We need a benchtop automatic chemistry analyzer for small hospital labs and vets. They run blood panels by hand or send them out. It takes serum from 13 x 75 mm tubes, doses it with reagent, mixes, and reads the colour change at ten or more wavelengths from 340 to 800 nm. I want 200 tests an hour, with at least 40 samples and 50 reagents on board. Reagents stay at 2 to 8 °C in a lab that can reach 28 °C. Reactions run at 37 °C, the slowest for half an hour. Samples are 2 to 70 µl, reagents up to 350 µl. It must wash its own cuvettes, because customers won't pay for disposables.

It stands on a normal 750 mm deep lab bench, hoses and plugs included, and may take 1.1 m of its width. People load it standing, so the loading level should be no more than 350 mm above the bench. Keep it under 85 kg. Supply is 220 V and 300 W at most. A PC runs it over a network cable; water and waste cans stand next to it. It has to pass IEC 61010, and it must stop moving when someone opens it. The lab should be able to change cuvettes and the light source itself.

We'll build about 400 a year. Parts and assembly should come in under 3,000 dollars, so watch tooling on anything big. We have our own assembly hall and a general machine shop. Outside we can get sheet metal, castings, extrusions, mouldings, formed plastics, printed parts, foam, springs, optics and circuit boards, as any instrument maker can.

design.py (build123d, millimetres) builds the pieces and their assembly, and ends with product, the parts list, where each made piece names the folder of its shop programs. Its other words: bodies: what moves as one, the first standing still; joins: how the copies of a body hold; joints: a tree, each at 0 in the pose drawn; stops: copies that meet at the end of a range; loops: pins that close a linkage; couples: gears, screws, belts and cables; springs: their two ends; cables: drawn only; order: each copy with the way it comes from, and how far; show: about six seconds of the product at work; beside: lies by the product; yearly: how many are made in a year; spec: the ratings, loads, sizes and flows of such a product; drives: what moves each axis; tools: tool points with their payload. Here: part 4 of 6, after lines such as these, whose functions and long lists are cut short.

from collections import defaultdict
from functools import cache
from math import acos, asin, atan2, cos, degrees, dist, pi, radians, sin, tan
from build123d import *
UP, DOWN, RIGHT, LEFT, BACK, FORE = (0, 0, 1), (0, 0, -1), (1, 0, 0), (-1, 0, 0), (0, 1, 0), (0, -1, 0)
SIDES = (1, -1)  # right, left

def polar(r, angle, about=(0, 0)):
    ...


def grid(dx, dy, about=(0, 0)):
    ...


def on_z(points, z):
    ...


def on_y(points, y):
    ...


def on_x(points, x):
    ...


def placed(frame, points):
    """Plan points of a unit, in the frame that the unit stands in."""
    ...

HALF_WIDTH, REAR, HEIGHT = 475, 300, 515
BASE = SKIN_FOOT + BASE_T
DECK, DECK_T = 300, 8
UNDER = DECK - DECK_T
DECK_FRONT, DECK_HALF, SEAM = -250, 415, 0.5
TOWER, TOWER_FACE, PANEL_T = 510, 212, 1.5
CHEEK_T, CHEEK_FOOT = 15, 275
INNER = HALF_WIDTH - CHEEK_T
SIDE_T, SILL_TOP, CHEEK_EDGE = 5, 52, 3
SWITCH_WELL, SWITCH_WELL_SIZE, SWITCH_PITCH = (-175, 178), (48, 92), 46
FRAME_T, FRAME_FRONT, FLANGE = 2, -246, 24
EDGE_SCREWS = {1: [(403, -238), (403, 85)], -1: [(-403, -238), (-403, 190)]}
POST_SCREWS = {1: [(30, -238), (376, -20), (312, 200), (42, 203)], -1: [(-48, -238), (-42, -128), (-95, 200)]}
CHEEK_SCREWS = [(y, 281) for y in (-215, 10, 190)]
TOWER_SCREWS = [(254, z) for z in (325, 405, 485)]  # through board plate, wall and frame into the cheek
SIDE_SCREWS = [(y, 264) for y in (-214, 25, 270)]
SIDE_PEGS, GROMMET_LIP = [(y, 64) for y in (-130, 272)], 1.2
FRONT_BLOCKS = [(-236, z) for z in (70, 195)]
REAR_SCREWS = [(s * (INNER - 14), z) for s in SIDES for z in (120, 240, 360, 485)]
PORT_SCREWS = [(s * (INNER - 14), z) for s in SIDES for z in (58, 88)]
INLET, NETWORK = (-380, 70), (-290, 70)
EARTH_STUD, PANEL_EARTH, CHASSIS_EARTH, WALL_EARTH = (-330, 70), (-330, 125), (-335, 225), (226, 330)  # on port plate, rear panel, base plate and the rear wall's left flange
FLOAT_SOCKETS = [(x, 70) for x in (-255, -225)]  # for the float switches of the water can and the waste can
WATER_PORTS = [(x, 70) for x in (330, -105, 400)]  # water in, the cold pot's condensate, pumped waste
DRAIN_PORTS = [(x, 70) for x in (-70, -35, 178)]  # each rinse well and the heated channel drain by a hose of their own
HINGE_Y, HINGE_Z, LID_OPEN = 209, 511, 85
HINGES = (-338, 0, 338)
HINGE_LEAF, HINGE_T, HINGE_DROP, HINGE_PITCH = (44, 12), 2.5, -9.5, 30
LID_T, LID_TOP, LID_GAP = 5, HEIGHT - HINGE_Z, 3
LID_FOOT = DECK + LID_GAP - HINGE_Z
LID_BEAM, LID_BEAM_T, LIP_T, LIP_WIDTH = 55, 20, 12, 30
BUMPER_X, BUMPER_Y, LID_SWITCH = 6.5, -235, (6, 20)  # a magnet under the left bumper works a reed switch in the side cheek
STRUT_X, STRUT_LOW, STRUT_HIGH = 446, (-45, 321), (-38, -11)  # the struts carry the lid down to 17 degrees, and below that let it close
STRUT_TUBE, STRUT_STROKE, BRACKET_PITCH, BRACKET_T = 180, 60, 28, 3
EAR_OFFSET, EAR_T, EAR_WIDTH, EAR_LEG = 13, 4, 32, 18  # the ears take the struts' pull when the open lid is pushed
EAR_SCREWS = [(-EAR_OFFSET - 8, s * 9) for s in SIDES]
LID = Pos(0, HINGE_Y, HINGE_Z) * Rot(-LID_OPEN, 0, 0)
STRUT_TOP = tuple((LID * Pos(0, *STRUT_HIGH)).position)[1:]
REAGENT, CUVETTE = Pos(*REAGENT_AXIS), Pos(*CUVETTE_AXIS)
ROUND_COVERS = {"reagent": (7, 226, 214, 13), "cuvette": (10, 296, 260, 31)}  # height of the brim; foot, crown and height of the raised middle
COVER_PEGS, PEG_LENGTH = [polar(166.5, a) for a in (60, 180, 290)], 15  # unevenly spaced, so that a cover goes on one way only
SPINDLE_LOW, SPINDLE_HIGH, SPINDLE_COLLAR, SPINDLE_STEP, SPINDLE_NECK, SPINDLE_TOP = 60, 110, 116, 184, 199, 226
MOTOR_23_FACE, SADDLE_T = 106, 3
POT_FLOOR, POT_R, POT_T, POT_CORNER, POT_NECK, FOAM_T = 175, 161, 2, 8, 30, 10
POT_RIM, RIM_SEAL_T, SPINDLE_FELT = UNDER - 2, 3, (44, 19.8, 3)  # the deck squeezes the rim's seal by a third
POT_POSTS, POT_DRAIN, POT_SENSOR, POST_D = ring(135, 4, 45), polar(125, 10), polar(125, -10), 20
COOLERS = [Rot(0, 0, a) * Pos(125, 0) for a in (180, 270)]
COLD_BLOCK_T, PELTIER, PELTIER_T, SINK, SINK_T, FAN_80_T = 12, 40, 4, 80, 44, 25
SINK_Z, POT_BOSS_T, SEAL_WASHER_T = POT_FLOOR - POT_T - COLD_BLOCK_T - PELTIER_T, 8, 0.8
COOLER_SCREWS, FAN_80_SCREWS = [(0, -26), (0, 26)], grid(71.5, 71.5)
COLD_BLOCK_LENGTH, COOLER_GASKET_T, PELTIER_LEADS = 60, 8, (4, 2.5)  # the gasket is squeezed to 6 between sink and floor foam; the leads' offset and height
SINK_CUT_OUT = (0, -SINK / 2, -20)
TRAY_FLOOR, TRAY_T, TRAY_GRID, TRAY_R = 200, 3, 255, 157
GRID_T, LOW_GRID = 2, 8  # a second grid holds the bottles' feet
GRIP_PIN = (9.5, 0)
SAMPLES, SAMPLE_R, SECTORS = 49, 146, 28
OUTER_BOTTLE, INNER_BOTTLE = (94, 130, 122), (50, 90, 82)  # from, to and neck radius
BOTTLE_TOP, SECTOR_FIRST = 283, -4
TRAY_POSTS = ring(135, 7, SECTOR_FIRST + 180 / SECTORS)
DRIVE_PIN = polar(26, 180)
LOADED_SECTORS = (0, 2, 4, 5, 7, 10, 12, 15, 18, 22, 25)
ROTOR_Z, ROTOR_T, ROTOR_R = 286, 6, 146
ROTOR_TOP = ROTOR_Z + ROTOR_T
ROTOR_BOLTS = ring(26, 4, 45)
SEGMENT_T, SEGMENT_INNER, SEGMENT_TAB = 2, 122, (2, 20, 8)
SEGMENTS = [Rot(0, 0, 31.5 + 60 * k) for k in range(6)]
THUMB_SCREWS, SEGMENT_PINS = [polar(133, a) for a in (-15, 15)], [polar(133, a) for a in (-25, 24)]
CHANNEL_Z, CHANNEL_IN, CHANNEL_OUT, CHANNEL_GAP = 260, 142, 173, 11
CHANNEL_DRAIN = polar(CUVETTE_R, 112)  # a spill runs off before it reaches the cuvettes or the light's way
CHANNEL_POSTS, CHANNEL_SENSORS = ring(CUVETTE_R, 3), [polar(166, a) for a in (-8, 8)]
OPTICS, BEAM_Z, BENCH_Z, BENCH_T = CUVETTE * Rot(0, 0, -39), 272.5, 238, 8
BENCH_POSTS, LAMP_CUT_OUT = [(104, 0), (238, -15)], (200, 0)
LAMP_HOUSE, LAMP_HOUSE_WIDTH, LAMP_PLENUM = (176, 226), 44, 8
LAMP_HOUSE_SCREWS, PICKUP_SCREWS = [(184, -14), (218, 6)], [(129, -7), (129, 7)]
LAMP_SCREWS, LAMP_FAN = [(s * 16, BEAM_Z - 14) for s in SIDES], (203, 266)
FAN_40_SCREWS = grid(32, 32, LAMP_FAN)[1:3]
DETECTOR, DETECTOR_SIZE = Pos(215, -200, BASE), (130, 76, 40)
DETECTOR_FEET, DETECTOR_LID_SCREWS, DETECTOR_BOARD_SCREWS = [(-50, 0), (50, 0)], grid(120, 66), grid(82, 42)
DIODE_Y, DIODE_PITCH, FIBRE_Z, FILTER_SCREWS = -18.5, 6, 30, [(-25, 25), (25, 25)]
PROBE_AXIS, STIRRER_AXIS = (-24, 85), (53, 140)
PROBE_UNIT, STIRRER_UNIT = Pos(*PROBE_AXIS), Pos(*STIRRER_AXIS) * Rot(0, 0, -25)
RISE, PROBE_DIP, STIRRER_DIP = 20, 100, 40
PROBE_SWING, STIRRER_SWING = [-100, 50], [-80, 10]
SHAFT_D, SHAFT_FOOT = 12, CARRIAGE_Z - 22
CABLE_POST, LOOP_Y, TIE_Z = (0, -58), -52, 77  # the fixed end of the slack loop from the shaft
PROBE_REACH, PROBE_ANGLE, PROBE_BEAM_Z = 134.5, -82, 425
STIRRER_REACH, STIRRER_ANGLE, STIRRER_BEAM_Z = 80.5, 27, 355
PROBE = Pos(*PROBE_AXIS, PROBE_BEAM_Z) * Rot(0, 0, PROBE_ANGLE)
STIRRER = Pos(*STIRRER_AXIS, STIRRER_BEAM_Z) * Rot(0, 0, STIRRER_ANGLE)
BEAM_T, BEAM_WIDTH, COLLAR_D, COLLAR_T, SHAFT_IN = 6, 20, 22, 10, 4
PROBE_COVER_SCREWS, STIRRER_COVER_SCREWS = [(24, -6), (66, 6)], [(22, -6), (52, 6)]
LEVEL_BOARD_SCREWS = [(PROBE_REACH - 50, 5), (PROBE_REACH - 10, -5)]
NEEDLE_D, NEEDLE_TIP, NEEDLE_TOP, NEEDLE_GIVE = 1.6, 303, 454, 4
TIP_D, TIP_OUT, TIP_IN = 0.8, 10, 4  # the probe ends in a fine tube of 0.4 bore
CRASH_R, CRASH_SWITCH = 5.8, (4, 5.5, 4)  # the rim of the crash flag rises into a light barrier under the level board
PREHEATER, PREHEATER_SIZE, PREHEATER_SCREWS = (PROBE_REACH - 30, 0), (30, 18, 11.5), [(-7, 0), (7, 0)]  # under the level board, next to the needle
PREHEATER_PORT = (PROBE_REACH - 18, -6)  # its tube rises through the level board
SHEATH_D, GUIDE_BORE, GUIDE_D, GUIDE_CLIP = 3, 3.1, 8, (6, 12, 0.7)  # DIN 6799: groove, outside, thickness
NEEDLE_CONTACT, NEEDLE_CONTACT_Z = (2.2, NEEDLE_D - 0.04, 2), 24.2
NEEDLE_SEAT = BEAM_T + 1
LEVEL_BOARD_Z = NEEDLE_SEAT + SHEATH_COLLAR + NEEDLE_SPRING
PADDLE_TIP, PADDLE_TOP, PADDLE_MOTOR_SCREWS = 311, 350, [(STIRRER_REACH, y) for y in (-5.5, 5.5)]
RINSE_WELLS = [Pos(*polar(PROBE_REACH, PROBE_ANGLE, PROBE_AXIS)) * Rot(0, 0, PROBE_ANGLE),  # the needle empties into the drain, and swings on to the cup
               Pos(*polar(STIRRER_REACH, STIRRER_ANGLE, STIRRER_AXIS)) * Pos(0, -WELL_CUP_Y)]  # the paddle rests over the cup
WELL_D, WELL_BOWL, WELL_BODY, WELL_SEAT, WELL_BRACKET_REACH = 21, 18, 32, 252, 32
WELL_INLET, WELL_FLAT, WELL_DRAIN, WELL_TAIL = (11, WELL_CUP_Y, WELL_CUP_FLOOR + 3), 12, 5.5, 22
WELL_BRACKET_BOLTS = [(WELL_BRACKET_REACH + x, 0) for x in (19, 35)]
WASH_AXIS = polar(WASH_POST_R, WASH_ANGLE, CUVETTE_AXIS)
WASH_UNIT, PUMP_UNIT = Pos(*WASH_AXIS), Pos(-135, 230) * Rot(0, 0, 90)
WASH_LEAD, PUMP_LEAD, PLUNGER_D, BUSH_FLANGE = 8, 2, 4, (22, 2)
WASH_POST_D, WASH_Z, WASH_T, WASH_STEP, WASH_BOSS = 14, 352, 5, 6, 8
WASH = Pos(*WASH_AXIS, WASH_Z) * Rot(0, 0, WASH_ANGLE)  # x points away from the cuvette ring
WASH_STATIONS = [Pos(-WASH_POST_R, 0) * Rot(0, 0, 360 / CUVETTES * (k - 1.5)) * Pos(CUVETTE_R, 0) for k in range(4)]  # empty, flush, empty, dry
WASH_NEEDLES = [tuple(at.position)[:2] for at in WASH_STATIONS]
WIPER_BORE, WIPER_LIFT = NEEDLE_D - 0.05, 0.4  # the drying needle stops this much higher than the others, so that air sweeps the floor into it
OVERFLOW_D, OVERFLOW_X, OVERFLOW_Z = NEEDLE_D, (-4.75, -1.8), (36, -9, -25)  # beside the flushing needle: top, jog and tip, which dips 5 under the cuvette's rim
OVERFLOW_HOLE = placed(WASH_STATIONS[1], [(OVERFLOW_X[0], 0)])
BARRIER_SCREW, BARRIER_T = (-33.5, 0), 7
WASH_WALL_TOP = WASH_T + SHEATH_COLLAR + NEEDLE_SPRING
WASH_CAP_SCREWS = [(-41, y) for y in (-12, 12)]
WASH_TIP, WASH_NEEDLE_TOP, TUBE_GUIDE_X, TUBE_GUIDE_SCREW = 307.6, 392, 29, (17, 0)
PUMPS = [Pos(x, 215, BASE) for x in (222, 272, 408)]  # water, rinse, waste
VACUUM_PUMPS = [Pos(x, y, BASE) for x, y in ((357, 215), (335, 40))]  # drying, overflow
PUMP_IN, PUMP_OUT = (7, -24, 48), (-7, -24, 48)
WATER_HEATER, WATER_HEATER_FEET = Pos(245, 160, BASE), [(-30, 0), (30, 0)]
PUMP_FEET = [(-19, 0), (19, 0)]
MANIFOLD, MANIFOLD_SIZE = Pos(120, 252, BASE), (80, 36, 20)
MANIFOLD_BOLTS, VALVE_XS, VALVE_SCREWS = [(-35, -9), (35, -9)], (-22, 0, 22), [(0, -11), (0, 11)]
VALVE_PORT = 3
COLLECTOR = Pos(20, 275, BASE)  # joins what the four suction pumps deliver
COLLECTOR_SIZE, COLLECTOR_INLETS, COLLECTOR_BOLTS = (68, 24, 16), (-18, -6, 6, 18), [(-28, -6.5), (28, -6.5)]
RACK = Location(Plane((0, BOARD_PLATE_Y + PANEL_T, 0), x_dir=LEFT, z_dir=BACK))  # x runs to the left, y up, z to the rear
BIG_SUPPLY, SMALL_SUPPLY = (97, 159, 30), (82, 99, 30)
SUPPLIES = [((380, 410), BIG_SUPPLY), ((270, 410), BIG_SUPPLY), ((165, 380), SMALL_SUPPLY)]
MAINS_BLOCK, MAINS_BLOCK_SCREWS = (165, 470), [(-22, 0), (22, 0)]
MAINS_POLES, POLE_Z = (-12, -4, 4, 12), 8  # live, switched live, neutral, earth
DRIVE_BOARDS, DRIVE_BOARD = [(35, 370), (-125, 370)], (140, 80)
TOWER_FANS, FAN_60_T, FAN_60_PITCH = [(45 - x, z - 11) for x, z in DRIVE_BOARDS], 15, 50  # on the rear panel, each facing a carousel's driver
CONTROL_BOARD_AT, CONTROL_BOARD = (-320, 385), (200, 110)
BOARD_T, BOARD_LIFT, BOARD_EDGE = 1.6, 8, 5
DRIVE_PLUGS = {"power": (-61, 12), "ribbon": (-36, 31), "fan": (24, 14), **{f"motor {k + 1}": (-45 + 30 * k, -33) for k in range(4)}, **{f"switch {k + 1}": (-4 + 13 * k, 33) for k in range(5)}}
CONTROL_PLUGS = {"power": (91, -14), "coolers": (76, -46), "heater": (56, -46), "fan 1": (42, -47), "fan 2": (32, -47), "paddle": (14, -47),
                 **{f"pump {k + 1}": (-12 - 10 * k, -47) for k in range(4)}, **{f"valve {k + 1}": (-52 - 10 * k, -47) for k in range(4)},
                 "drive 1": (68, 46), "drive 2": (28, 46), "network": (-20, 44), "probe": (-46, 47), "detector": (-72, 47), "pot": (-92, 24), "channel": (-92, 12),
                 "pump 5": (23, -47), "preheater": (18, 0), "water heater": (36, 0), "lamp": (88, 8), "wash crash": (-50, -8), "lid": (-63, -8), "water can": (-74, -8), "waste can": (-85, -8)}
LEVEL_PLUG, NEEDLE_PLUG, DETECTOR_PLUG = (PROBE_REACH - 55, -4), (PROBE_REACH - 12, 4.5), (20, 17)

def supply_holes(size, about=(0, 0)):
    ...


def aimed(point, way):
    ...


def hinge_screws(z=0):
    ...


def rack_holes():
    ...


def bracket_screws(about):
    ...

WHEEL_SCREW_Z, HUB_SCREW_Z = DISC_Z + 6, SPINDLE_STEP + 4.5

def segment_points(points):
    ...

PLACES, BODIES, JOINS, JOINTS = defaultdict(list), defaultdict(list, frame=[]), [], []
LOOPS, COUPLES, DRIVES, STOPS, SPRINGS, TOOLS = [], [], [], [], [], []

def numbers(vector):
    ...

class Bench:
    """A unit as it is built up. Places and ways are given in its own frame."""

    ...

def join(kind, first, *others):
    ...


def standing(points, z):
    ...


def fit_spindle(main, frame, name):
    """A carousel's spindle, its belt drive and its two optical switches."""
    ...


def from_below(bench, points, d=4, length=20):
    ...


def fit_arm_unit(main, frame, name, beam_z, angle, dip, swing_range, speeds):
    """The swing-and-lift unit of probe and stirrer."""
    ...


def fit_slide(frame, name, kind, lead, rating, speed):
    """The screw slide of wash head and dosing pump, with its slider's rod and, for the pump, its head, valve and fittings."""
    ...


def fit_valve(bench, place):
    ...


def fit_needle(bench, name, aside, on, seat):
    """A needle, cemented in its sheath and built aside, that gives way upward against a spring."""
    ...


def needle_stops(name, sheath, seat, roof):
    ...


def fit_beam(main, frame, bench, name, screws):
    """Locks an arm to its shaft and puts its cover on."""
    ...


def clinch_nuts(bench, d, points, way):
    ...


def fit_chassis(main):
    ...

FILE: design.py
def fit_cold_pot(main):
    here, bench = main.at(REAGENT), Bench(REAGENT)
    pot = bench.put("Cold pot", Pos(0, 0, POT_FLOOR))
    under = POT_FLOOR - POT_T
    collar, foam = bench.put("Pot collar", Pos(0, 0, POT_FLOOR)), bench.put("Pot floor foam", Pos(0, 0, under - FOAM_T), DOWN)
    join("glue", pot, collar, foam, bench.put("Pot jacket", Pos(0, 0, under)), bench.put("Rim seal", Pos(0, 0, POT_RIM)))
    join("glue", foam, bench.put("Spindle felt", Pos(0, 0, under - FOAM_T - SPINDLE_FELT[2]), DOWN))
    join("glue", pot, *bench.many("Pot boss", standing((POT_DRAIN, POT_SENSOR), under - POT_BOSS_T), DOWN))
    bench.put("Hose barb", aimed((*POT_DRAIN, under - POT_BOSS_T), DOWN), DOWN)
    bench.put("Thermistor", aimed((*POT_SENSOR, under - POT_BOSS_T), DOWN), DOWN)
    for place in COOLERS:
        cooler, sink = bench.at(place), SINK_Z
        cold = cooler.put("Cold block", Pos(0, 0, under - COLD_BLOCK_T), DOWN)
        join("glue", cold, cooler.put("Peltier module", Pos(0, 0, sink), DOWN))  # thermal adhesive
        join("glue", cooler.put("Cooler gasket", Pos(0, 0, sink), DOWN), cooler.put("Heat sink", Pos(0, 0, sink), DOWN))
        cooler.put("Overheat switch", Pos(0, 0, sink) * aimed(SINK_CUT_OUT, FORE), FORE, travel=20)
        cooler.many("Sealing washer", standing(COOLER_SCREWS, POT_FLOOR))
        cooler.screws("ISO4762", 4, 25, on_z(COOLER_SCREWS, POT_FLOOR + SEAL_WASHER_T))
        cooler.put("Cooler fan", Pos(0, 0, sink - SINK_T - FAN_80_T), DOWN)
        cooler.screws("ISO4762", 4, 30, on_z(FAN_80_SCREWS, sink - SINK_T - FAN_80_T), DOWN)
    here.many("Pot post", standing(POT_POSTS, BASE))
    from_below(here, POT_POSTS)
    join("glue", "Base plate-1", *here.many("Air duct", [Pos(0, 0, BASE) * place for place in COOLERS]))
    here.take("cold pot", bench)
    here.many("Sealing washer", standing(POT_POSTS, POT_FLOOR))
    here.screws("ISO7380", 4, 12, on_z(POT_POSTS, POT_FLOOR + SEAL_WASHER_T))


def fit_tray(main):
    here, bench = main.at(REAGENT, "reagent carousel"), Bench(REAGENT, "reagent carousel")
    flange_copy = here.put("Drive flange", Pos(0, 0, SPINDLE_STEP))
    here.screws("ISO4026", 5, 10, [(17, 0, HUB_SCREW_Z)], RIGHT, then=(40, 0, 5))
    join("press", flange_copy, here.put("Drive pin", Pos(*DRIVE_PIN, TRAY_FLOOR - TRAY_T - 4)))
    floor = bench.put("Tray floor", Pos(0, 0, TRAY_FLOOR - TRAY_T))
    bench.many("Grid spacer", standing(TRAY_POSTS, TRAY_FLOOR))
    bench.put("Tray grid", Pos(0, 0, TRAY_FLOOR + LOW_GRID))
    bench.many("Tray post", standing(TRAY_POSTS, TRAY_FLOOR + LOW_GRID + GRID_T))
    bench.screws("ISO7380", 3, 20, on_z(TRAY_POSTS, TRAY_FLOOR - TRAY_T), DOWN)
    bench.put("Tray grid", Pos(0, 0, TRAY_GRID))
    bench.screws("ISO7380", 3, 10, on_z(TRAY_POSTS, TRAY_GRID + GRID_T))
    here.take("tray", bench)
    nut = Bench(REAGENT, "reagent carousel")
    join("press", nut.put("Hand nut", Pos(0, 0, TRAY_FLOOR)), nut.put("Grip pin", Pos(*GRIP_PIN, TRAY_FLOOR + 64)))
    nut.put("Hand nut grip", Pos(0, 0, TRAY_FLOOR + 70))
    nut.screws("ISO10642", 4, 16, [(0, 0, TRAY_FLOOR + 78)])
    here.take("hand nut", nut)
    for name in ("Outer bottle", "Inner bottle"):
        for copy in here.many(name, [Rot(0, 0, SECTOR_FIRST + 360 * k / SECTORS) * Pos(0, 0, TRAY_FLOOR) for k in LOADED_SECTORS]):
            join("rests", copy, floor)
    TOOLS.append({"on": floor, "at": here.point(OUTER_BOTTLE[0], 0, TRAY_FLOOR), "payload_kg": 4})


def fit_photometer(main):
    here, bench, foot = main.at(OPTICS), Bench(OPTICS), BENCH_Z + BENCH_T
    bench.put("Optics bench", Pos(0, 0, BENCH_Z))
    house = bench.put("Lamp house")
    bench.put("Fibre pickup")
    bench.screws("ISO4762", 4, 16, on_z(LAMP_HOUSE_SCREWS + PICKUP_SCREWS, BENCH_Z), DOWN)
    join("glue", house, bench.put("Condenser lens", aimed((LAMP_HOUSE[1] - 45, 0, BEAM_Z), RIGHT), RIGHT))
    bench.put("Overheat switch", aimed((*LAMP_CUT_OUT, BENCH_Z), DOWN), DOWN)
    bench.put("Lamp fan", Location(Plane(*on_y([LAMP_FAN], -LAMP_HOUSE_WIDTH / 2 - LAMP_PLENUM), x_dir=RIGHT, z_dir=FORE)), FORE)
    bench.screws("ISO4762", 3, 16, on_y(FAN_40_SCREWS, -LAMP_HOUSE_WIDTH / 2 - LAMP_PLENUM - 10), FORE)
    bench.put("Fibre ferrule", aimed((PICKUP_SCREWS[0][0] + 10, 0, BEAM_Z), LEFT), LEFT)
    bench.screws("ISO4026", 3, 5, [(PICKUP_SCREWS[0][0], 0, BEAM_Z + 8)])
    here.many("Bench post", standing(BENCH_POSTS, BASE))
    from_below(here, BENCH_POSTS)
    here.take("photometer", bench)
    here.screws("ISO10642", 4, 16, on_z(BENCH_POSTS, foot))
    # the lamp is changed by hand, through the frame's window behind the right side panel
    way_out = [here.way((35, 0, 0)), here.way((0, -60, 0))]
    here.put("Halogen lamp", Location(Plane((LAMP_HOUSE[1], 0, BEAM_Z), x_dir=BACK, z_dir=RIGHT)), path=way_out)
    here.many("Thumb screw M3", [aimed(p, RIGHT) for p in on_x(LAMP_SCREWS, LAMP_HOUSE[1] + 3)], path=[here.way((15, 0, 0)), way_out[1]])
    box, (length, width, height) = main.at(DETECTOR), DETECTOR_SIZE
    shell = box.put("Detector box")
    box.screws("ISO4762", 4, 16, on_z(DETECTOR_FEET, 6))
    box.many("Short spacer", standing(DETECTOR_BOARD_SCREWS, 6))
    box.put("Detector board", Pos(0, 0, 9))
    box.screws("ISO4762", 3, 10, on_z(DETECTOR_BOARD_SCREWS, 9 + BOARD_T))
    box.put("Filter bar")
    box.screws("ISO4762", 3, 10, on_y(FILTER_SCREWS, -width / 2), FORE)
    box.put("Fibre ferrule", aimed((length / 2 - 14, DIODE_Y, FIBRE_Z), RIGHT), RIGHT, travel=20)
    box.screws("ISO4026", 3, 5, [(length / 2 - 5, DIODE_Y, FIBRE_Z + 8)])
    join("press", shell, box.put("Detector grommet", aimed((DETECTOR_PLUG[0], width / 2, 30), BACK), BACK, travel=10))
    box.put("Detector lid", Pos(0, 0, height))
    box.screws("ISO4762", 3, 8, on_z(DETECTOR_LID_SCREWS, height + PANEL_T))


def fit_channel(main):
    here, bench = main.at(CUVETTE), Bench(CUVETTE)
    channel, heater = bench.put("Heated channel", Pos(0, 0, CHANNEL_Z)), bench.put("Foil heater", Pos(0, 0, CHANNEL_Z - 1), DOWN)
    join("glue", heater, channel, *bench.many("Channel foam", [Pos(0, 0, CHANNEL_Z - 1 - FOAM_T) * Rot(0, 0, a) for a in (60, 180, 300)], DOWN))
    for name, point in zip(("Thermistor", "Thermal cut-out", "Drain barb"), [*CHANNEL_SENSORS, CHANNEL_DRAIN]):
        bench.put(name, aimed((*point, CHANNEL_Z), DOWN), DOWN)
    here.many("Channel post", standing(CHANNEL_POSTS, BASE))
    from_below(here, CHANNEL_POSTS)
    here.take("heated channel", bench)
    here.screws("ISO10642", 4, 16, on_z(CHANNEL_POSTS, CHANNEL_Z + 6))


def fit_rotor(main):
    here = main.at(CUVETTE, "cuvette carousel")
    here.put("Rotor hub", Pos(0, 0, SPINDLE_STEP))
    here.put("Hub nut", Pos(0, 0, SPINDLE_STEP + 18))
    here.screws("ISO4026", 5, 10, [(17, 0, HUB_SCREW_Z)], RIGHT)
    rotor = here.put("Cuvette rotor", Pos(0, 0, ROTOR_Z))
    here.screws("ISO4762", 4, 12, on_z(ROTOR_BOLTS, ROTOR_TOP))
    join("press", rotor, *here.many("Segment pin", standing(segment_points(SEGMENT_PINS), ROTOR_Z)))
    join("glue", rotor, here.put("Dial ring", Pos(0, 0, ROTOR_TOP)), here.put("Rotor cover", Pos(0, 0, ROTOR_TOP)))
    join("rests", here.put("Rotor cap", Pos(0, 0, ROTOR_TOP)), rotor)
    here.many("Cuvette segment", [Pos(0, 0, ROTOR_TOP) * at for at in SEGMENTS])
    here.many("Segment clamp", [Pos(0, 0, ROTOR_TOP + SEGMENT_T) * at for at in SEGMENTS])
    here.many("Thumb screw M4", standing(segment_points(THUMB_SCREWS), ROTOR_TOP + SEGMENT_T + 2))
    TOOLS.append({"on": rotor, "at": here.point(ROTOR_R, 0, ROTOR_TOP), "payload_kg": 0.06})


def fit_wells(main):
    for k, frame in enumerate(RINSE_WELLS):
        bench = Bench(frame)
        bench.put("Well bracket", Pos(0, 0, BASE))
        bench.put("Rinse well", Pos(0, 0, WELL_SEAT))
        bench.put("Panel nut", Pos(0, 0, WELL_SEAT - SADDLE_T - 5), DOWN)
        bench.put("Hose barb", Pos(0, 0, WELL_SEAT) * aimed(WELL_INLET, RIGHT), RIGHT)
        bench.put("Well gasket", Pos(0, 0, UNDER - 1))
        main.take(f"rinse well {k + 1}", bench)
        main.at(frame).screws("ISO4762", 5, 12, on_z(WELL_BRACKET_BOLTS, BASE + SADDLE_T))


def fit_fluids(main):
    for name, frames in (("Diaphragm pump", PUMPS), ("Vacuum pump", VACUUM_PUMPS)):
        for frame in frames:
            main.put(name, frame, path=[(0, 0, 60), (0, 300, 0)])
            main.at(frame).screws("ISO4762", 4, 12, on_z(PUMP_FEET, 5))
    main.put("Water heater", WATER_HEATER)
    main.at(WATER_HEATER).screws("ISO4762", 4, 12, on_z(WATER_HEATER_FEET, 5))
    bench, (length, width, top) = Bench(MANIFOLD), MANIFOLD_SIZE
    bench.put("Manifold")
    for x in VALVE_XS:
        fit_valve(bench, Pos(x, 0, top))
    for name, x in zip(("Restrictor barb", "Restrictor barb", "Flush barb"), VALVE_XS):
        bench.put(name, aimed((x, -width / 2, 6), FORE), FORE)
    bench.put("Water filter", aimed((length / 2, VALVE_PORT + 1, 6), RIGHT), RIGHT)
    bench.put("Hose barb", aimed((-length / 2, VALVE_PORT + 1, 6), LEFT), LEFT)
    main.take("manifold", bench)
    main.at(MANIFOLD).screws("ISO4762", 4, 30, on_z(MANIFOLD_BOLTS, top))
    bench, (length, _, top) = Bench(COLLECTOR), COLLECTOR_SIZE
    bench.put("Drain collector")
    bench.many("Hose barb", [Pos(x, 3, top) for x in COLLECTOR_INLETS])
    bench.put("Hose barb", aimed((length / 2, 3, 6), RIGHT), RIGHT)
    bench.put("Blanking plug", aimed((-length / 2, 3, 6), LEFT), LEFT)
    main.take("waste collector", bench)
    main.at(COLLECTOR).screws("ISO4762", 4, 25, on_z(COLLECTOR_BOLTS, top))


def fit_earth_nut(bench, z):
    bench.put("Earth washer", Pos(0, 0, z), travel=25)
    bench.put("Earth nut", Pos(0, 0, z + 0.5), travel=25)


def fit_tower(main):
    rack, (standoffs, nuts) = Bench(RACK), rack_holes()
    join("press", rack.put("Board plate"), *rack.many("Standoff", standing(standoffs, -PANEL_T), DOWN), *clinch_nuts(rack, 3, on_z(nuts, -PANEL_T), DOWN))
    main.take("board plate", rack)
    wall = Bench()
    sheet, earth = wall.put("Rear wall"), wall.at(aimed((FRAME_T - INNER, *WALL_EARTH), RIGHT))
    join("glue", sheet, wall.put("Hinge bar", Pos(0, TOWER_FACE + PANEL_T, HINGE_Z), BACK))
    join("press", sheet, earth.put("Earth stud", way=DOWN, travel=15))
    fit_earth_nut(earth, PANEL_T)
    main.take("rear wall", wall)
    for s, side in zip(SIDES, ("right", "left")):
        skin = Bench()
        cheek = skin.put(f"Side cheek {side}", Pos(s * INNER, 0, 0))
        join("glue", cheek, skin.put("Deck ledge", Pos(DECK_HALF + 2 * SEAM if s > 0 else -INNER, 0, UNDER), (-s, 0, 0)))
        if s < 0:
            join("glue", cheek, skin.put("Lid switch", Pos(-INNER - BUMPER_X, BUMPER_Y, CHEEK_FOOT), DOWN))
        main.take(f"{side} cheek", skin, (s, 0, 0))
        main.screws("ISO7380", 4, 10, on_x(CHEEK_SCREWS, s * (INNER - FRAME_T)), (-s, 0, 0))
        main.screws("ISO7380", 4, 14, on_x(TOWER_SCREWS, s * (INNER - FRAME_T - 2 * PANEL_T)), (-s, 0, 0), then=(-20 * s, 0, 0))
    here = main.at(RACK)
    for name, (at, size) in zip(("Motion supply", "Control supply", "Lamp supply"), SUPPLIES):
        here.put(name, Pos(*at))
        here.screws("ISO4762", 3, 6, on_z(supply_holes(size, at), 1.5))
    here.step([here.copy("Mains terminal block", Pos(*MAINS_BLOCK))] + [here.copy("Mains pole", Pos(*MAINS_BLOCK) * Pos(x, 0, POLE_Z)) for x in MAINS_POLES])
    here.screws("ISO4762", 3, 6, on_z(placed(Pos(*MAINS_BLOCK), MAINS_BLOCK_SCREWS), 3))
    here.many("Drive board", standing(DRIVE_BOARDS, BOARD_LIFT - PANEL_T))
    here.put("Control board", Pos(*CONTROL_BOARD_AT, BOARD_LIFT - PANEL_T))
    here.screws("ISO4762", 3, 6, on_z(standoffs, BOARD_LIFT - PANEL_T + BOARD_T))


def fit_deck(main):
    posts = POST_SCREWS[1] + POST_SCREWS[-1]
    main.many("Deck post", standing(posts, BASE))
    from_below(main, posts)
    for s, name in zip(SIDES, ("Deck right", "Deck left")):
        deck, points = main.put(name, Pos(0, 0, UNDER)), EDGE_SCREWS[s] + POST_SCREWS[s]
        main.screws("ISO7380", 4, 10, on_z(points, DECK - 5))
        join("press", deck, *main.many("Screw cap", standing(points, DECK)))
    on_seam, collar = main.many("Shaft collar", standing((PROBE_AXIS, STIRRER_AXIS), DECK))
    join("glue", "Deck right-1", on_seam)
    join("press", "Deck right-1", collar, main.put("Post collar", Pos(*WASH_AXIS, DECK)))


def fit_probe(main):
    bench = Bench(PROBE, "probe arm")
    beam, guide = bench.put("Probe beam"), bench.put("Needle guide", Pos(PROBE_REACH, 0))
    join("snap", guide, bench.put("Guide clip", Pos(PROBE_REACH, 0, -GUIDE_CLIP[2]), LEFT, travel=15))
    join("press", beam, bench.put("Shaft grommet", Pos(0, 0, BEAM_T)))
    bench.put("Reagent preheater", Pos(*PREHEATER, BEAM_T))
    bench.screws("ISO4762", 3, 10, on_z(placed(Pos(*PREHEATER), PREHEATER_SCREWS), 0), DOWN)
    probe, low = Bench(PROBE * Pos(PROBE_REACH, 0), "probe needle"), NEEDLE_TIP - PROBE_BEAM_Z  # lifts out whole once the level board is off
    needle, tip = probe.put("Probe needle", Pos(0, 0, low + TIP_OUT)), probe.put("Probe tip", Pos(0, 0, low), DOWN)
    join("weld", needle, tip)
    sheath = probe.put("Needle sheath", Pos(0, 0, NEEDLE_SEAT))
    join("glue", sheath, needle, probe.put("Crash flag", Pos(0, 0, NEEDLE_SEAT)))
    fit_needle(bench, "probe needle", probe, "probe arm", NEEDLE_SEAT)
    bench.many("Long spacer", standing(LEVEL_BOARD_SCREWS, BEAM_T))
    level = Bench(PROBE * Pos(0, 0, LEVEL_BOARD_Z), "probe arm")
    board = level.put("Level board")
    join("solder", board, level.put("Crash switch", Pos(PROBE_REACH, CRASH_R), DOWN))
    bench.take("level board", level)
    needle_stops("probe needle", sheath, guide, board)
    bench.screws("ISO4762", 3, 20, on_z(LEVEL_BOARD_SCREWS, LEVEL_BOARD_Z + BOARD_T))
    join("press", needle, bench.put("Needle contact", Pos(PROBE_REACH, 0, NEEDLE_CONTACT_Z), body="probe needle"))
    fit_beam(main, PROBE, bench, "probe", PROBE_COVER_SCREWS)
    TOOLS.insert(0, {"on": tip, "at": bench.point(PROBE_REACH, 0, low), "payload_kg": 0.001})


def fit_stirrer(main):
    bench = Bench(STIRRER, "stirrer arm")
    join("press", bench.put("Stirrer beam"), bench.put("Shaft grommet", Pos(0, 0, BEAM_T)))
    motor = bench.unit(("Paddle motor", "Paddle motor rotor"), Pos(STIRRER_REACH, 0, BEAM_T), ("stirrer arm", "paddle"))
    bench.screws("ISO4762", 2, 8, on_z(PADDLE_MOTOR_SCREWS, 0), DOWN)
    coupling = bench.put("Paddle coupling", Pos(STIRRER_REACH, 0, PADDLE_TOP - STIRRER_BEAM_Z - 6), DOWN, "paddle")
    paddle = bench.put("Paddle", Pos(STIRRER_REACH, 0, PADDLE_TIP - STIRRER_BEAM_Z), DOWN, "paddle")
    join("glue", coupling, motor[1], paddle)
    fit_beam(main, STIRRER, bench, "stirrer", STIRRER_COVER_SCREWS)
    bench.joint("paddle", "hinge", "stirrer arm", (STIRRER_REACH, 0, BEAM_T + 8), UP)
    DRIVES.append({"joint": "paddle", "by": motor, "rated": 0.002, "peak": 0.005, "speed": 12000})
    TOOLS.append({"on": paddle, "at": bench.point(STIRRER_REACH, 0, PADDLE_TIP - STIRRER_BEAM_Z), "payload_kg": 0.001})


def fit_wash_head(main):
    bench, needles = Bench(WASH, "wash lift"), []
    carrier = bench.put("Wash carrier")
    join("glue", carrier, bench.put("Overflow needle", WASH_STATIONS[1], DOWN))
    for k, at in enumerate(WASH_STATIONS):
        aside, drying = Bench(WASH * at, f"wash needle {k + 1}"), at == WASH_STATIONS[-1]
        tip = Pos(0, 0, WASH_TIP - WASH_Z + WIPER_LIFT * drying)
        needles.append((aside.put("Wash sheath", Pos(0, 0, WASH_T)), aside.put("Wash needle", tip)))
        join("glue", *needles[k])
        fit_needle(bench, aside.body, aside, "wash lift", WASH_T)
        if drying:
            join("press", needles[k][1], bench.put("Wiper tip", at * tip, DOWN, aside.body))  # in a jig, square to the sheath's collar
    cap = bench.put("Wash cap", Pos(0, 0, WASH_WALL_TOP))
    bench.screws("ISO4762", 3, 10, on_z(WASH_CAP_SCREWS, WASH_WALL_TOP + 3))
    for k, (sheath, _) in enumerate(needles):
        needle_stops(f"wash needle {k + 1}", sheath, carrier, cap)
    bench.put("Wash barrier", Pos(0, 0, WASH_T))
    bench.screws("ISO4762", 3, 12, on_z([BARRIER_SCREW], WASH_T + BARRIER_T))
    bench.put("Tube guide", Pos(0, 0, WASH_T))
    bench.screws("ISO4762", 3, 16, on_z([TUBE_GUIDE_SCREW], WASH_WALL_TOP))
    main.take("wash head", bench)
    main.at(WASH, "wash lift").put("Thumb screw M5", Pos(0, 0, WASH_BOSS))
    TOOLS.append({"on": needles[0][1], "at": bench.point(*WASH_NEEDLES[0], WASH_TIP - WASH_Z), "payload_kg": 0.001})


def fit_skins(main):
    front = Bench()
    blocks = [Pos(s * (INNER - FRAME_T - 7.5), y, z) for s in SIDES for y, z in FRONT_BLOCKS]
    join("glue", front.put("Front skin"), *front.many("Front block", blocks, BACK))
    main.take("front skin", front, FORE)
    for s, side in zip(SIDES, ("right", "left")):
        out, inward, skin = (s, 0, 0), (-s, 0, 0), Bench()
        main.screws("ISO7380", 4, 12, on_x(FRONT_BLOCKS, s * INNER), out)
        place = Pos(s * (HALF_WIDTH - SIDE_T / 2) - SIDE_T / 2, 0, 0)
        join("glue", "Base plate-1", main.put("Side sill", place, out))
        panel = skin.put(f"Side panel {side}", place)
        for peg in skin.many("Side peg", [aimed(p, out) for p in on_x(SIDE_PEGS, s * INNER)], inward):
            join("glue", peg, panel)
            join("press", peg, peg.replace("Side peg", "Panel grommet"))
        join("glue", panel, *skin.many("Side spacer", [aimed(p, out) for p in on_x(SIDE_SCREWS, s * INNER)], inward))
        if s < 0:
            pocket = skin.at(Location(Plane((SIDE_T - HALF_WIDTH, *SWITCH_WELL), x_dir=FORE, z_dir=LEFT)))
            well = pocket.put("Switch well", way=DOWN)
            join("glue", panel, well)
            join("snap", well, *pocket.many("Rocker switch", [Pos(0, k * SWITCH_PITCH / 2, -8) * Rot(0, 0, 90) for k in SIDES]))
        main.take(f"{side} side panel", skin, out)
        main.screws("ISO7380", 4, 20, on_x(SIDE_SCREWS, s * HALF_WIDTH), out)


def fit_rear(main):
    back = Location(Plane((0, REAR, 0), x_dir=RIGHT, z_dir=FORE))  # z points into the cabinet
    ports, outward = Bench(back), Rot(180, 0, 0)
    plate = ports.put("Port plate")
    sockets = [("Mains inlet", INLET), ("Network socket", NETWORK)] + [("Float socket", at) for at in FLOAT_SOCKETS]
    join("snap", plate, *[ports.put(name, Pos(*at) * outward, DOWN) for name, at in sockets])
    ports.many("Water port", [Pos(*at) * outward for at in WATER_PORTS], DOWN)
    ports.many("Drain port", [Pos(*at) * outward for at in DRAIN_PORTS], DOWN)
    ports.many("Panel nut", standing(WATER_PORTS + DRAIN_PORTS, PANEL_T))
    panel = Bench(back)
    panel.put("Rear panel")
    panel.many("Tower fan", standing(TOWER_FANS, PANEL_T))
    fan_screws = [p for at in TOWER_FANS for p in grid(FAN_60_PITCH, FAN_60_PITCH, at)]
    panel.screws("ISO7380", 4, 20, on_z(fan_screws, 0), DOWN)
    panel.many("Fan nut", standing(fan_screws, PANEL_T + FAN_60_T), travel=10)
    for name, bench, point, nuts in (("port plate", ports, EARTH_STUD, 2), ("rear panel", panel, PANEL_EARTH, 1)):  # the supply's earth has the first nut to itself
        bench.screws("ISO7380", 4, 12, on_z([point], 0), DOWN)
        for k in range(nuts):
            fit_earth_nut(bench.at(Pos(*point)), PANEL_T + 3.7 * k)
        main.take(name, bench, BACK)
    main.screws("ISO7380", 4, 8, on_y(REAR_SCREWS + PORT_SCREWS, REAR), BACK)

def fit_lid(main):
    lid = Bench(LID, "lid")
    shell = lid.put("Lid shell")
    band = lid.put("Window band", way=(0, 0.4, -1))
    join("glue", band, shell, lid.put("Window", way=(0, -0.4, 1)))
    beam = lid.put("Lid beam", way=DOWN)
    cheeks = [lid.put(f"Lid cheek {side}", Pos(s * INNER, 0, 0), (s, 0, 0)) for s, side in zip(SIDES, ("right", "left"))]
    lip = lid.put("Lid lip", way=DOWN)
    join("glue", shell, beam, lip)
    join("glue", cheeks[1], lid.put("Lid magnet", Pos(-INNER - BUMPER_X, BUMPER_Y - HINGE_Y, LID_FOOT + 0.1), DOWN))
    for s, cheek in zip(SIDES, cheeks):
        join("glue", cheek, shell, beam, lip, lid.put("Lid bumper", Pos(s * (INNER + BUMPER_X), BUMPER_Y - HINGE_Y, LID_FOOT), DOWN))
    for x in HINGES:
        lid.step([lid.copy("Lid hinge leaf", Pos(x, 0, 0)), main.copy("Wall hinge leaf", Pos(x, HINGE_Y, HINGE_Z))], BACK)
    lid.screws("ISO10642", 3, 16, on_y(hinge_screws(), 0), BACK)
    main.take("lid", lid, FORE)
    main.screws("ISO10642", 3, 12, on_y(hinge_screws(HINGE_Z), TOWER_FACE - HINGE_T), FORE)
    along = numbers(Vector(0, STRUT_LOW[0] - STRUT_TOP[0], STRUT_LOW[1] - STRUT_TOP[1]).normalized())
    for s, side in zip(SIDES, ("right", "left")):
        tube, rod, hand = f"{side} strut", f"{side} strut rod", Rot(0, 0, 90 - 90 * s)
        place = Location(Plane((s * STRUT_X, *STRUT_TOP), x_dir=RIGHT, z_dir=Vector(0, *STRUT_LOW) - Vector(0, *STRUT_TOP)))
        parts = main.step([main.copy("Strut tube", place, tube), main.copy("Strut rod", place, rod), main.copy("Strut foot", Pos(s * STRUT_X, *STRUT_LOW) * hand),
                           lid.copy("Strut ear", Pos(s * STRUT_X, *STRUT_HIGH) * hand)], lid.way(DOWN), 40)
        main.screws("ISO7380", 4, 12, on_x(bracket_screws(STRUT_LOW), s * (INNER - BRACKET_T)), (-s, 0, 0), then=(-30 * s, 0, 0))
        main.at(LID, "lid").screws("ISO7380", 4, 20, [(s * (STRUT_X + x), STRUT_HIGH[0] + y, LID_TOP - LID_T - LID_BEAM_T - EAR_T) for x, y in EAR_SCREWS], DOWN)
        main.joint(tube, "hinge", "lid", (s * STRUT_X, *STRUT_TOP), RIGHT)
        main.joint(rod, "slide", tube, (s * STRUT_X, *STRUT_TOP), along, [-STRUT_STROKE, 0])
        LOOPS.append({"between": [rod, "frame"], "type": "ball", "at": [s * STRUT_X, *STRUT_LOW]})
    JOINTS.insert(0, {"name": "lid", "type": "hinge", "on": "frame", "moves": "lid", "at": [0, HINGE_Y, HINGE_Z], "axis": RIGHT, "range": [0, LID_OPEN], "holds_by": parts[:2]})
    STOPS.extend([{"joint": "lid", "at": 0, "between": parts[:2]}, {"joint": "lid", "at": LID_OPEN, "between": ["Lid bumper-1", "Side cheek right-1"]}])


def fit_round_covers(main):
    copies = []
    for name, x, kind in (("Reagent cover", -100, "reagent"), ("Cuvette cover", 260, "cuvette")):
        brim, _, _, top = ROUND_COVERS[kind]
        bench = Bench(Pos(x, REAR + 210, PEG_LENGTH - brim - 0.1))
        parts = [bench.put(name), bench.put("Cover knob", Pos(0, 0, top + 0.1)), *bench.many("Cover peg", standing(COVER_PEGS, brim + 0.1))]
        join("glue", *parts)
        copies += parts
        main.take(name.lower(), bench)
    return copies


MAIN = Bench()
fit_chassis(MAIN)
fit_spindle(MAIN, REAGENT, "reagent carousel")
fit_spindle(MAIN, CUVETTE, "cuvette carousel")
fit_fluids(MAIN)
fit_arm_unit(MAIN, STIRRER_UNIT, "stirrer", STIRRER_BEAM_Z, STIRRER_ANGLE, STIRRER_DIP, STIRRER_SWING, (120, 120))
fit_arm_unit(MAIN, PROBE_UNIT, "probe", PROBE_BEAM_Z, PROBE_ANGLE, PROBE_DIP, PROBE_SWING, (180, 200))
fit_slide(WASH_UNIT, "wash lift", "Wash", WASH_LEAD, 90, 60)
fit_slide(PUMP_UNIT, "dosing piston", "Dosing", PUMP_LEAD, 180, 24)
for fit in (fit_photometer, fit_channel, fit_cold_pot, fit_wells, fit_tower, fit_skins, fit_tray, fit_rotor, fit_deck, fit_probe, fit_stirrer, fit_wash_head, fit_rear, fit_lid):
    fit(MAIN)
SET_ASIDE = fit_round_covers(MAIN)

# ================================================================ cables and tubes
MAINS_CORE, MOTOR, SIGNAL, FINE, HEATER_WIRE = (2.4, "brown rubber"), (4, "black rubber"), (3, "grey rubber"), (2.4, "grey rubber"), (2, "red rubber")
POWER, PAIR, FINE_PAIR = (4.4, None), (3, None), (2.4, None)  # over both wires
NEUTRAL, EARTH, RIBBON, PATCH, FIBRE = (2.4, "blue rubber"), (2.4, "green rubber"), (1.2, "grey plastic"), (4, "blue rubber"), (3, "orange rubber")
DRAIN_HOSE, HOSE, WASH_TUBE, DOSING_TUBE = (10, "white rubber"), (4, "white rubber"), (3, "white plastic"), (2, "white plastic")  # tubes end flush, without their overlap or sleeve on barb and needle
NEEDLE_TUBE, NEEDLE_WIRE = (1.6, "white plastic"), (0.8, "red rubber")  # the tube has a bore of 0.8
TERMINALS = {  # where a lead or tube leaves a piece, and which way; ring, spade and plug ends are left off
    "Carousel motor": ((0, 33.5, -51.5), BACK), **dict.fromkeys(("Arm motor", "Wash motor", "Dosing motor"), ((0, 26, -35.5), BACK)),
    "Optical home switch": ((0, 3.5, 2.5), BACK), "Peltier module": ((PELTIER / 2, 0, PELTIER_LEADS[1]), RIGHT), "Cooler fan": ((40, 28, 12), RIGHT), "Lamp fan": ((0, -20, 5), FORE),
    "Halogen lamp": ((0, 0, 17), UP), "Foil heater": ((*polar(CHANNEL_OUT - 1, 0), 0.5), RIGHT), **dict.fromkeys(("Diaphragm pump", "Vacuum pump"), ((0, 42, 22), BACK)),
    "Drain barb": ((0, 0, 16), UP), "Solenoid valve": ((0, 0, 34), UP),
    **dict.fromkeys(("Thermistor", "Thermal cut-out", "Overheat switch", "Hose barb", "Restrictor barb", "Flush barb", "Tube fitting", "Water fitting"), ((0, 0, 12), UP)), "Water filter": ((0, 0, 20), UP),
    **dict.fromkeys(("Water port", "Drain port"), ((0, 0, -24), DOWN)), "Rinse well": ((0, 0, -WELL_TAIL), DOWN), "Tower fan": ((0, 30, 8), BACK), "Lid switch": ((0, 0, 0), DOWN),
    "Water heater": ((0, -12, 14), FORE), "Float socket": ((0, 0, -28), DOWN),
    "Fibre ferrule": ((0, 0, 24), UP), "Rocker switch": ((0, 0, -17.1), DOWN), "Mains inlet": ((0, 0, -45), DOWN),
    "Network socket": ((0, 0, -28), DOWN), "Earth nut": ((0, -3.5, 1.6), FORE), "Earth washer": ((2.4, 0, 4.5), UP), "Mains pole": ((0, 0, 5), UP),
    **dict.fromkeys(("Motion supply", "Control supply"), ((0, 6 - BIG_SUPPLY[1] / 2, 18), UP)), "Lamp supply": ((0, 6 - SMALL_SUPPLY[1] / 2, 18), UP),
}
PLUG_TOP = BOARD_T + 7
PUMP_COPIES = {1: "Diaphragm pump-1", 2: "Diaphragm pump-2", 3: "Vacuum pump-1", 4: "Diaphragm pump-3", 5: "Vacuum pump-2"}  # by their plugs on the control board


def trail(frame, points, body="frame"):
    return [(body, (frame * Pos(*p)).position) for p in points]


def end(copy, dx=0, dy=0, out=14, at=None, way=None):
    """A terminal, and the point to which its lead runs straight out."""
    name, number = copy.rsplit("-", 1)
    point, way = Vector(at or TERMINALS[name][0]) + (dx, dy, 0), Vector(way or TERMINALS[name][1])
    return trail(PLACES[name][int(number) - 1], (point, point + way * out))


def control(plug, out=22):
    return end("Control board-1", at=(*CONTROL_PLUGS[plug], PLUG_TOP), way=UP, out=out)


def driver(board, plug, out=22):
    return end(f"Drive board-{board}", at=(*DRIVE_PLUGS[plug], PLUG_TOP), way=UP, out=out)


def pump(number, port):
    return end(PUMP_COPIES[number], at=port, way=UP)


def wire_of(plug, pole, out=22):
    """One wire of a heavy plug on the control board. pole: in half pitches from the plug's middle."""
    return end("Control board-1", 2 * pole, at=(*CONTROL_PLUGS[plug], PLUG_TOP), way=UP, out=out)


def down_the_shaft(unit, name, arm, points, side):
    """From an arm through its hollow shaft, and on in a slack loop. side: -1, 0 or 1, its place among the others."""
    x, y = polar(1.7, 90 + 120 * side)
    return (trail(arm, [*points, (x, y, points[-1][2])], f"{name} arm") + trail(Pos(0, 0, -arm.position.Z) * arm, [(x, y, SHAFT_FOOT - 22)], f"{name} arm")
            + trail(unit, [(4 * side, -34, SHAFT_FOOT - 22)], f"{name} lift") + trail(unit, [(4 * side, LOOP_Y, TIE_Z + 18), (4 * side, LOOP_Y, TIE_Z - 15)]))


def through_guide(start, body, top, place, below):
    """From the wash head in an arch through the guide and the deck."""
    return trail(WASH, [start], body) + trail(WASH, [(*start[:2], top), (*place, top)], "wash lift") + trail(WASH, [(*place, UNDER - WASH_Z - below)])


def wash_tube(k):
    place = polar(4.1, (252, 324, 36, 108)[k], (TUBE_GUIDE_X, 0))
    return through_guide((*WASH_NEEDLES[k], WASH_NEEDLE_TOP - WASH_Z), f"wash needle {k + 1}", 86 - 6 * (k in (0, 3)), place, 22 + 5 * k)


def lead(kind, start, moves, finish):
    """A cable from one end to the other. moves: along the axes, each to a coordinate, or, without one, to that of the far end."""
    (d, colour), corners, goal = kind, list(start), finish[-1][1]
    for move in moves.split():
        axis, point = "xyz".index(move[0]), list(corners[-1][1])
        point[axis] = float(move[1:] or tuple(goal)[axis])
        corners.append(("frame", Vector(point)))
    corners = corners[:-1 if moves else None] + finish[::-1]
    through = [(*corners[0], (corners[1][1] - corners[0][1]).normalized())]
    for k in range(1, len(corners) - 1):
        body, here = corners[k]
        before, after = here - corners[k - 1][1], corners[k + 1][1] - here
        if before.get_angle(after) > 1:
            room = min(before.length / (1.05 if k == 1 else 2.05), after.length / (1.05 if k == len(corners) - 2 else 2.05))
            reach = min(room, (36 if kind == WASH_TUBE and here.Z > DECK else 3.2 * d) * tan(radians(before.get_angle(after) / 2)))
            through += [(body, here - before.normalized() * reach, before.normalized()), (body, here + after.normalized() * reach, after.normalized())]
    through.append((*corners[-1], (corners[-1][1] - corners[-2][1]).normalized()))
    return {"d": d, "finish": colour, "through": [[body, numbers(point), numbers(way)] for body, point, way in through]}


def pair(kind, start, moves, finish):
    """A red and a black wire side by side on one route."""
    d, route = kind[0] / 2, lead(kind, start, moves, finish)["through"]
    wires = []
    for side, colour in zip(SIDES, ("black rubber", "red rubber")):
        shift = Vector(1, 1, 1) * side * d * 0.36
        through = [[body, numbers(Vector(point) + shift - Vector(way) * shift.dot(Vector(way)) * (k in (0, len(route) - 1))), way] for k, (body, point, way) in enumerate(route)]
        wires.append({"d": d, "finish": colour, "through": through})
    return wires


PROBE_TOP = NEEDLE_TOP - PROBE_BEAM_Z
PROBE_TUBE = trail(PROBE, [(PROBE_REACH, 0, PROBE_TOP)], "probe needle") + trail(PROBE, [(PROBE_REACH, 0, 36)], "probe arm")
PREHEATER_TOP, PREHEATER_BACK = BEAM_T + PREHEATER_SIZE[2], PREHEATER[0] - PREHEATER_SIZE[0] / 2
PREHEATER_OUTLET = trail(PROBE, [(*PREHEATER_PORT, PREHEATER_TOP), (*PREHEATER_PORT, 36)], "probe arm")
NEEDLE_LEAD = (trail(PROBE, [(PROBE_REACH, y, NEEDLE_CONTACT_Z + 1) for y in (NEEDLE_CONTACT[0] / 2, 7)], "probe needle")
               + trail(PROBE, [(PROBE_REACH - 2, 7, 34)], "probe arm"))  # arched, so that the needle can give way
NEEDLE_SOCKET = trail(PROBE, [(*NEEDLE_PLUG, LEVEL_BOARD_Z + 6), (*NEEDLE_PLUG, 34)], "probe arm")
PREHEATER_INLET = down_the_shaft(PROBE_UNIT, "probe", PROBE, [(PREHEATER_BACK, -1, 12), (16, -1, 12)], -1)
PREHEATER_LEAD = down_the_shaft(PROBE_UNIT, "probe", PROBE, [(PREHEATER_BACK, 0, 15.5), (16, 0, 15.5)], 0)
PROBE_LEAD = down_the_shaft(PROBE_UNIT, "probe", PROBE, [(*LEVEL_PLUG, LEVEL_BOARD_Z + 6), (*LEVEL_PLUG, 34), (50, -4, 29), (26, -1, 23)], 1)
OVERFLOW_TUBE = through_guide((*OVERFLOW_HOLE[0], OVERFLOW_Z[0]), "wash lift", 94, polar(4.1, 180, (TUBE_GUIDE_X, 0)), 42)
BARRIER_LEAD = through_guide((BARRIER_SCREW[0], 6, WASH_T + BARRIER_T), "wash lift", 72, (TUBE_GUIDE_X, 0), 47)
PADDLE_LEAD = down_the_shaft(STIRRER_UNIT, "stirrer", STIRRER, [(STIRRER_REACH - 8, 0, 22), (45, 0, 22), (20, 0, 15)], 1)
DOSING_OUTLET = trail(PLACES["Tube fitting"][0], [(0, 0, 12), (0, 0, 19), (35, 0, 19)])
DETECTOR_LEAD = trail(DETECTOR, [(*DETECTOR_PLUG, 9 + PLUG_TOP), (*DETECTOR_PLUG, 30), (DETECTOR_PLUG[0], 54, 30)])

# Earth: from the inlet to the first nut of the stud on the port plate; from its second nut by wires of their own to base plate, rear wall, rear panel and supplies.
# Mains, 220 V 1.4 A: inlet with filter and fuses, main switch (control and cooling), analysis switch (takes the power off the eight steppers and the lamp), terminal block.
# 24 V 8.3 A, control supply: control board, whose MOSFETs switch the coolers (in series, 3 A, each through the cut-out on its sink), the channel's heater (1.7 A, through its cut-out),
#   the water heater (0.6 A), the reagent preheater (0.4 A), three liquid pumps (0.2 A each), two vacuum pumps (0.3 A each), four valves (0.1 A each) and the paddle motor (0.05 A); the cooler fans (0.1 A each) always run.
# 24 V 6.5 A, motion supply: two drive boards with four DRV8825 and a fan (0.1 A) each. Board 1: reagent carousel (2 A), probe lift, probe swing, dosing piston (1.2 A each).
#   Board 2: cuvette carousel, stirrer lift, stirrer swing, wash lift. The ten optical switches plug in beside their drivers; step, direction and switches go by ribbon.
#   Each drive board makes the 5 V of its switches.
# 12 V 4.2 A, lamp supply: the lamp's fan, and the halogen lamp (2.5 A) through its cut-out and a MOSFET of the control board, which puts it out for the dark reading.
# 5 V 1 A and 3.3 V, from the control board: controller, network, four thermistors, level board, detector board, the wash head's light barrier, the lid switch and both float switches.
#   An open lid or a lifted needle makes the controller halt the drives.
# Water, 1 bar: pump, filter, manifold. Three valves with orifices meter 2 ml/s to each rinse well and, through the water heater, 0.7 ml/s to the flushing needle.
#   The overflow needle's vacuum pump runs before that valve opens; the drying needle's draws 4 l/min of air past the wiper.
#   Detergent stands in a bottle on the reagent tray, and the probe doses it.
CABLES = [
    lead(NEEDLE_TUBE, PROBE_TUBE, "", PREHEATER_OUTLET),  # dosing line
    lead(DOSING_TUBE, PREHEATER_INLET, "x-75 y x z", DOSING_OUTLET),
    lead(FINE, PREHEATER_LEAD, "x15 z285 y295 x z y", control("preheater")),  # four cores: heater and thermistor
    lead(NEEDLE_WIRE, NEEDLE_LEAD, "", NEEDLE_SOCKET),  # level sensing
    lead(FINE, PROBE_LEAD, "y80 x135 z105 y295 x z y", control("probe")),
    *pair(FINE_PAIR, PADDLE_LEAD, "x130 z105 y255 z305 x y z", control("paddle")),
    lead(FIBRE, end("Fibre ferrule-1", out=20), "y-50 x z y", end("Fibre ferrule-2", out=25)),
    lead(MAINS_CORE, end("Mains inlet-1", -12), "z y-195 x y", end("Rocker switch-1", -3)),  # live
    lead(MAINS_CORE, end("Rocker switch-1", 3), "z284 y z504 x z", end("Mains pole-1", out=19)),
    lead(MAINS_CORE, end("Mains pole-1", 0, -5, 27), "y290 x z279 y-160 z y", end("Rocker switch-2", -3)),
    lead(MAINS_CORE, end("Rocker switch-2", 3), "x-425 z284 y290 z x y", end("Mains pole-2", out=19)),
    lead(NEUTRAL, end("Mains inlet-1", 12), "z89 y290 x z y", end("Mains pole-3", out=19)),
    lead(EARTH, end("Mains inlet-1"), "z x y", end("Earth nut-2")),
    lead(EARTH, end("Earth nut-3", at=(0, 3.5, 1.6), way=BACK), "z120 x-210 z440 y z x", end("Mains pole-4", out=19)),
    lead(EARTH, end("Earth nut-3", at=(4, 0, 1.6), way=RIGHT), "y z90 x z", end("Earth washer-1")),  # earths the chassis
    lead(EARTH, end("Earth nut-3", at=(-4, 0, 1.6), way=LEFT), "z y275 x y", end("Earth nut-4")),  # earths the rear panel
    lead(EARTH, end("Earth nut-3", at=(0, 0, 6.3), way=UP), "y x-305 z x", end("Earth nut-1", at=(0, 0, 10), way=UP)),  # earths the rear wall
    lead(MAINS_CORE, end("Mains pole-1", 0, 5, 33), "y295 z x y", end("Control supply-1", 34, out=22)),
    lead(MAINS_CORE, end("Mains pole-2", 0, -5, 27), "x z", end("Motion supply-1", 34, -2, 22)),
    lead(MAINS_CORE, end("Motion supply-1", 34, 2, 28), "y295 z354 x z y", end("Lamp supply-1", 34, out=22)),
    lead(NEUTRAL, end("Mains pole-3", 0, 5, 33), "y295 z x y", end("Control supply-1", 25, out=22)),
    lead(NEUTRAL, end("Mains pole-3", 0, -5, 27), "z x", end("Motion supply-1", 25, -2, 22)),
    lead(NEUTRAL, end("Motion supply-1", 25, 2, 28), "y295 z314 x z y", end("Lamp supply-1", 25, out=22)),
    lead(EARTH, end("Mains pole-4", 0, 5, 33), "y295 x y z", end("Control supply-1", 16, out=22)),
    lead(EARTH, end("Mains pole-4", 0, -5, 27), "z349 x z", end("Motion supply-1", 16, -2, 22)),
    lead(EARTH, end("Mains pole-4", 0, 2.5, 40), "z x-160 y x", end("Lamp supply-1", 16, out=22)),
    *pair(POWER, end("Control supply-1", -24, out=22), "z x", control("power")),
    *pair(POWER, end("Motion supply-1", -28, out=19), "z322 x z", driver(1, "power")),
    lead(RIBBON, driver(1, "ribbon", 16), "y295 x z y", control("drive 1", 16)),
    *pair(POWER, end("Motion supply-1", -18, out=19), "z316 x z", driver(2, "power")),
    lead(RIBBON, driver(2, "ribbon", 16), "z x", control("drive 2", 16)),
    lead(PATCH, end("Network socket-1"), "y z324 x215 z x", end("Control board-1", at=(CONTROL_PLUGS["network"][0], CONTROL_BOARD[1] / 2, 8), way=BACK, out=20)),
    lead(MOTOR, end("Carousel motor-1"), "y150 z284 x y z", driver(1, "motor 1")),
    lead(MOTOR, end("Arm motor-3"), "z199 x-45 y z x", driver(1, "motor 2")),
    lead(MOTOR, end("Arm motor-4"), "x y z", driver(1, "motor 3")),
    lead(MOTOR, end("Dosing motor-1"), "x-105 z274 y z x", driver(1, "motor 4")),
    lead(MOTOR, end("Carousel motor-2"), "y195 x140 z275 x y z", driver(2, "motor 1")),
    lead(MOTOR, end("Arm motor-1"), "z114 x y z", driver(2, "motor 2")),
    lead(MOTOR, end("Arm motor-2"), "x135 y z x", driver(2, "motor 3")),
    lead(MOTOR, end("Wash motor-1"), "y200 z284 x y z", driver(2, "motor 4")),
    lead(SIGNAL, end("Optical home switch-1"), "y80 x-115 y z x", driver(1, "switch 1")),
    lead(SIGNAL, end("Optical home switch-2"), "z155 y130 x-65 y z375 x z", driver(1, "switch 2")),
    lead(SIGNAL, end("Optical home switch-7"), "x25 z285 y275 z375 y255 x y z", driver(1, "switch 3")),
    lead(SIGNAL, end("Optical home switch-8", at=(4.5, 3.5, 9)), "x y z", driver(1, "switch 4")),
    lead(SIGNAL, end("Optical home switch-10"), "x y z", driver(1, "switch 5")),
    lead(SIGNAL, end("Optical home switch-3"), "y x230 z375 x z", driver(2, "switch 1")),
    lead(SIGNAL, end("Optical home switch-4"), "z245 y x235 z425 x z", driver(2, "switch 2")),
    lead(SIGNAL, end("Optical home switch-5", out=24), "x20 y120 z284 x80 y z x", driver(2, "switch 3")),
    lead(SIGNAL, end("Optical home switch-6", at=(4.5, 3.5, 9)), "y275 z375 x110 y255 x y z", driver(2, "switch 4")),
    lead(SIGNAL, end("Optical home switch-9"), "z284 y215 x y z", driver(2, "switch 5")),
    lead(HEATER_WIRE, end("Peltier module-1", 0, PELTIER_LEADS[0], 40), "z285 y265 z305 x y z", wire_of("coolers", -3)),
    lead(HEATER_WIRE, end("Peltier module-1", 0, -PELTIER_LEADS[0], 40), "y x z", end("Overheat switch-2", 3)),
    lead(HEATER_WIRE, end("Overheat switch-2", -3), "y x z", wire_of("coolers", -1, 28)),
    *pair(PAIR, end("Cooler fan-1"), "z159 y-80 x-280 y255 z314 x y z", control("fan 1")),
    lead(HEATER_WIRE, end("Peltier module-2", 0, PELTIER_LEADS[0], 40), "x-75 y295 z325 x y z", wire_of("coolers", 1)),
    lead(HEATER_WIRE, end("Peltier module-2", 0, -PELTIER_LEADS[0], 40), "x y z", end("Overheat switch-3", 3)),
    lead(HEATER_WIRE, end("Overheat switch-3", -3), "y25 x y z", wire_of("coolers", 3, 28)),
    *pair(PAIR, end("Cooler fan-2"), "z159 x-155 y140 z284 y255 z309 x y z", control("fan 2")),
    lead(HEATER_WIRE, end("Foil heater-1", 0, -3), "x395 z284 y220 x y z", wire_of("heater", -1)),
    lead(HEATER_WIRE, end("Foil heater-1", 0, 3), "y-40 x390 y z x", end("Thermal cut-out-1", 3)),
    lead(HEATER_WIRE, end("Thermal cut-out-1", -3), "x395 z279 y z x", wire_of("heater", 1, 28)),
    *pair(FINE_PAIR, end("Thermistor-1"), "x z284 y z", control("pot")),
    *pair(FINE_PAIR, end("Thermistor-2"), "z144 y95 z289 y220 x y z", control("channel")),
    lead(HEATER_WIRE, end("Lamp supply-1", -22, out=22), "z320 x285 z y x", end("Overheat switch-1", 3)),
    lead(HEATER_WIRE, end("Overheat switch-1", -3), "x y z", end("Halogen lamp-1", 3, out=24)),
    lead(HEATER_WIRE, end("Halogen lamp-1", -3, out=18), "x400 y260 x310 z y x", wire_of("lamp", -2)),
    lead(HEATER_WIRE, wire_of("lamp", 2, 28), "x-120 y265 z y x", end("Lamp supply-1", -30, out=22)),
    *pair(PAIR, end("Tower fan-1"), "z425 y255 x y z", driver(1, "fan")),
    *pair(PAIR, end("Tower fan-2"), "z435 y255 x y z", driver(2, "fan")),
    lead(SIGNAL, end("Water heater-1"), "z75 y255 z305 y z x", control("water heater")),
    lead(FINE, BARRIER_LEAD, "x345 y z x", control("wash crash")),
    *pair(FINE_PAIR, end("Lid switch-1", out=38), "y-195 x-420 z280 y240 x y295 z y", control("lid")),
    *pair(FINE_PAIR, end("Float socket-1"), "z95 y295 x z y", control("water can")),
    *pair(FINE_PAIR, end("Float socket-2"), "y235 z295 x y z", control("waste can")),
    *pair(PAIR, end("Lamp fan-1"), "y255 z309 x y z", end("Lamp supply-1", -14, out=22)),
    lead(MOTOR, DETECTOR_LEAD, "y-50 x z270 y z", control("detector")),
    *pair(PAIR, end(PUMP_COPIES[1], out=11), "y x275 z x", control("pump 1")),
    *pair(PAIR, end(PUMP_COPIES[2], out=11), "y x z", control("pump 2")),
    *pair(PAIR, end(PUMP_COPIES[3], out=11), "y x375 z84 x z", control("pump 3")),
    *pair(PAIR, end(PUMP_COPIES[4], out=11), "y z89 x z", control("pump 4")),
    *pair(PAIR, end(PUMP_COPIES[5], out=11), "x y210 z275 y z", control("pump 5")),
    *pair(PAIR, end("Solenoid valve-1"), "z294 x y z", control("valve 1")),
    *pair(PAIR, end("Solenoid valve-2"), "z289 x y z", control("valve 2")),
    *pair(PAIR, end("Solenoid valve-3"), "z284 x365 y z x", control("valve 3")),
    *pair(PAIR, end("Solenoid valve-4"), "x-65 z279 x y z", control("valve 4")),
    lead(HOSE, end("Water port-1", out=13), "x z y", pump(1, PUMP_IN)),  # water in
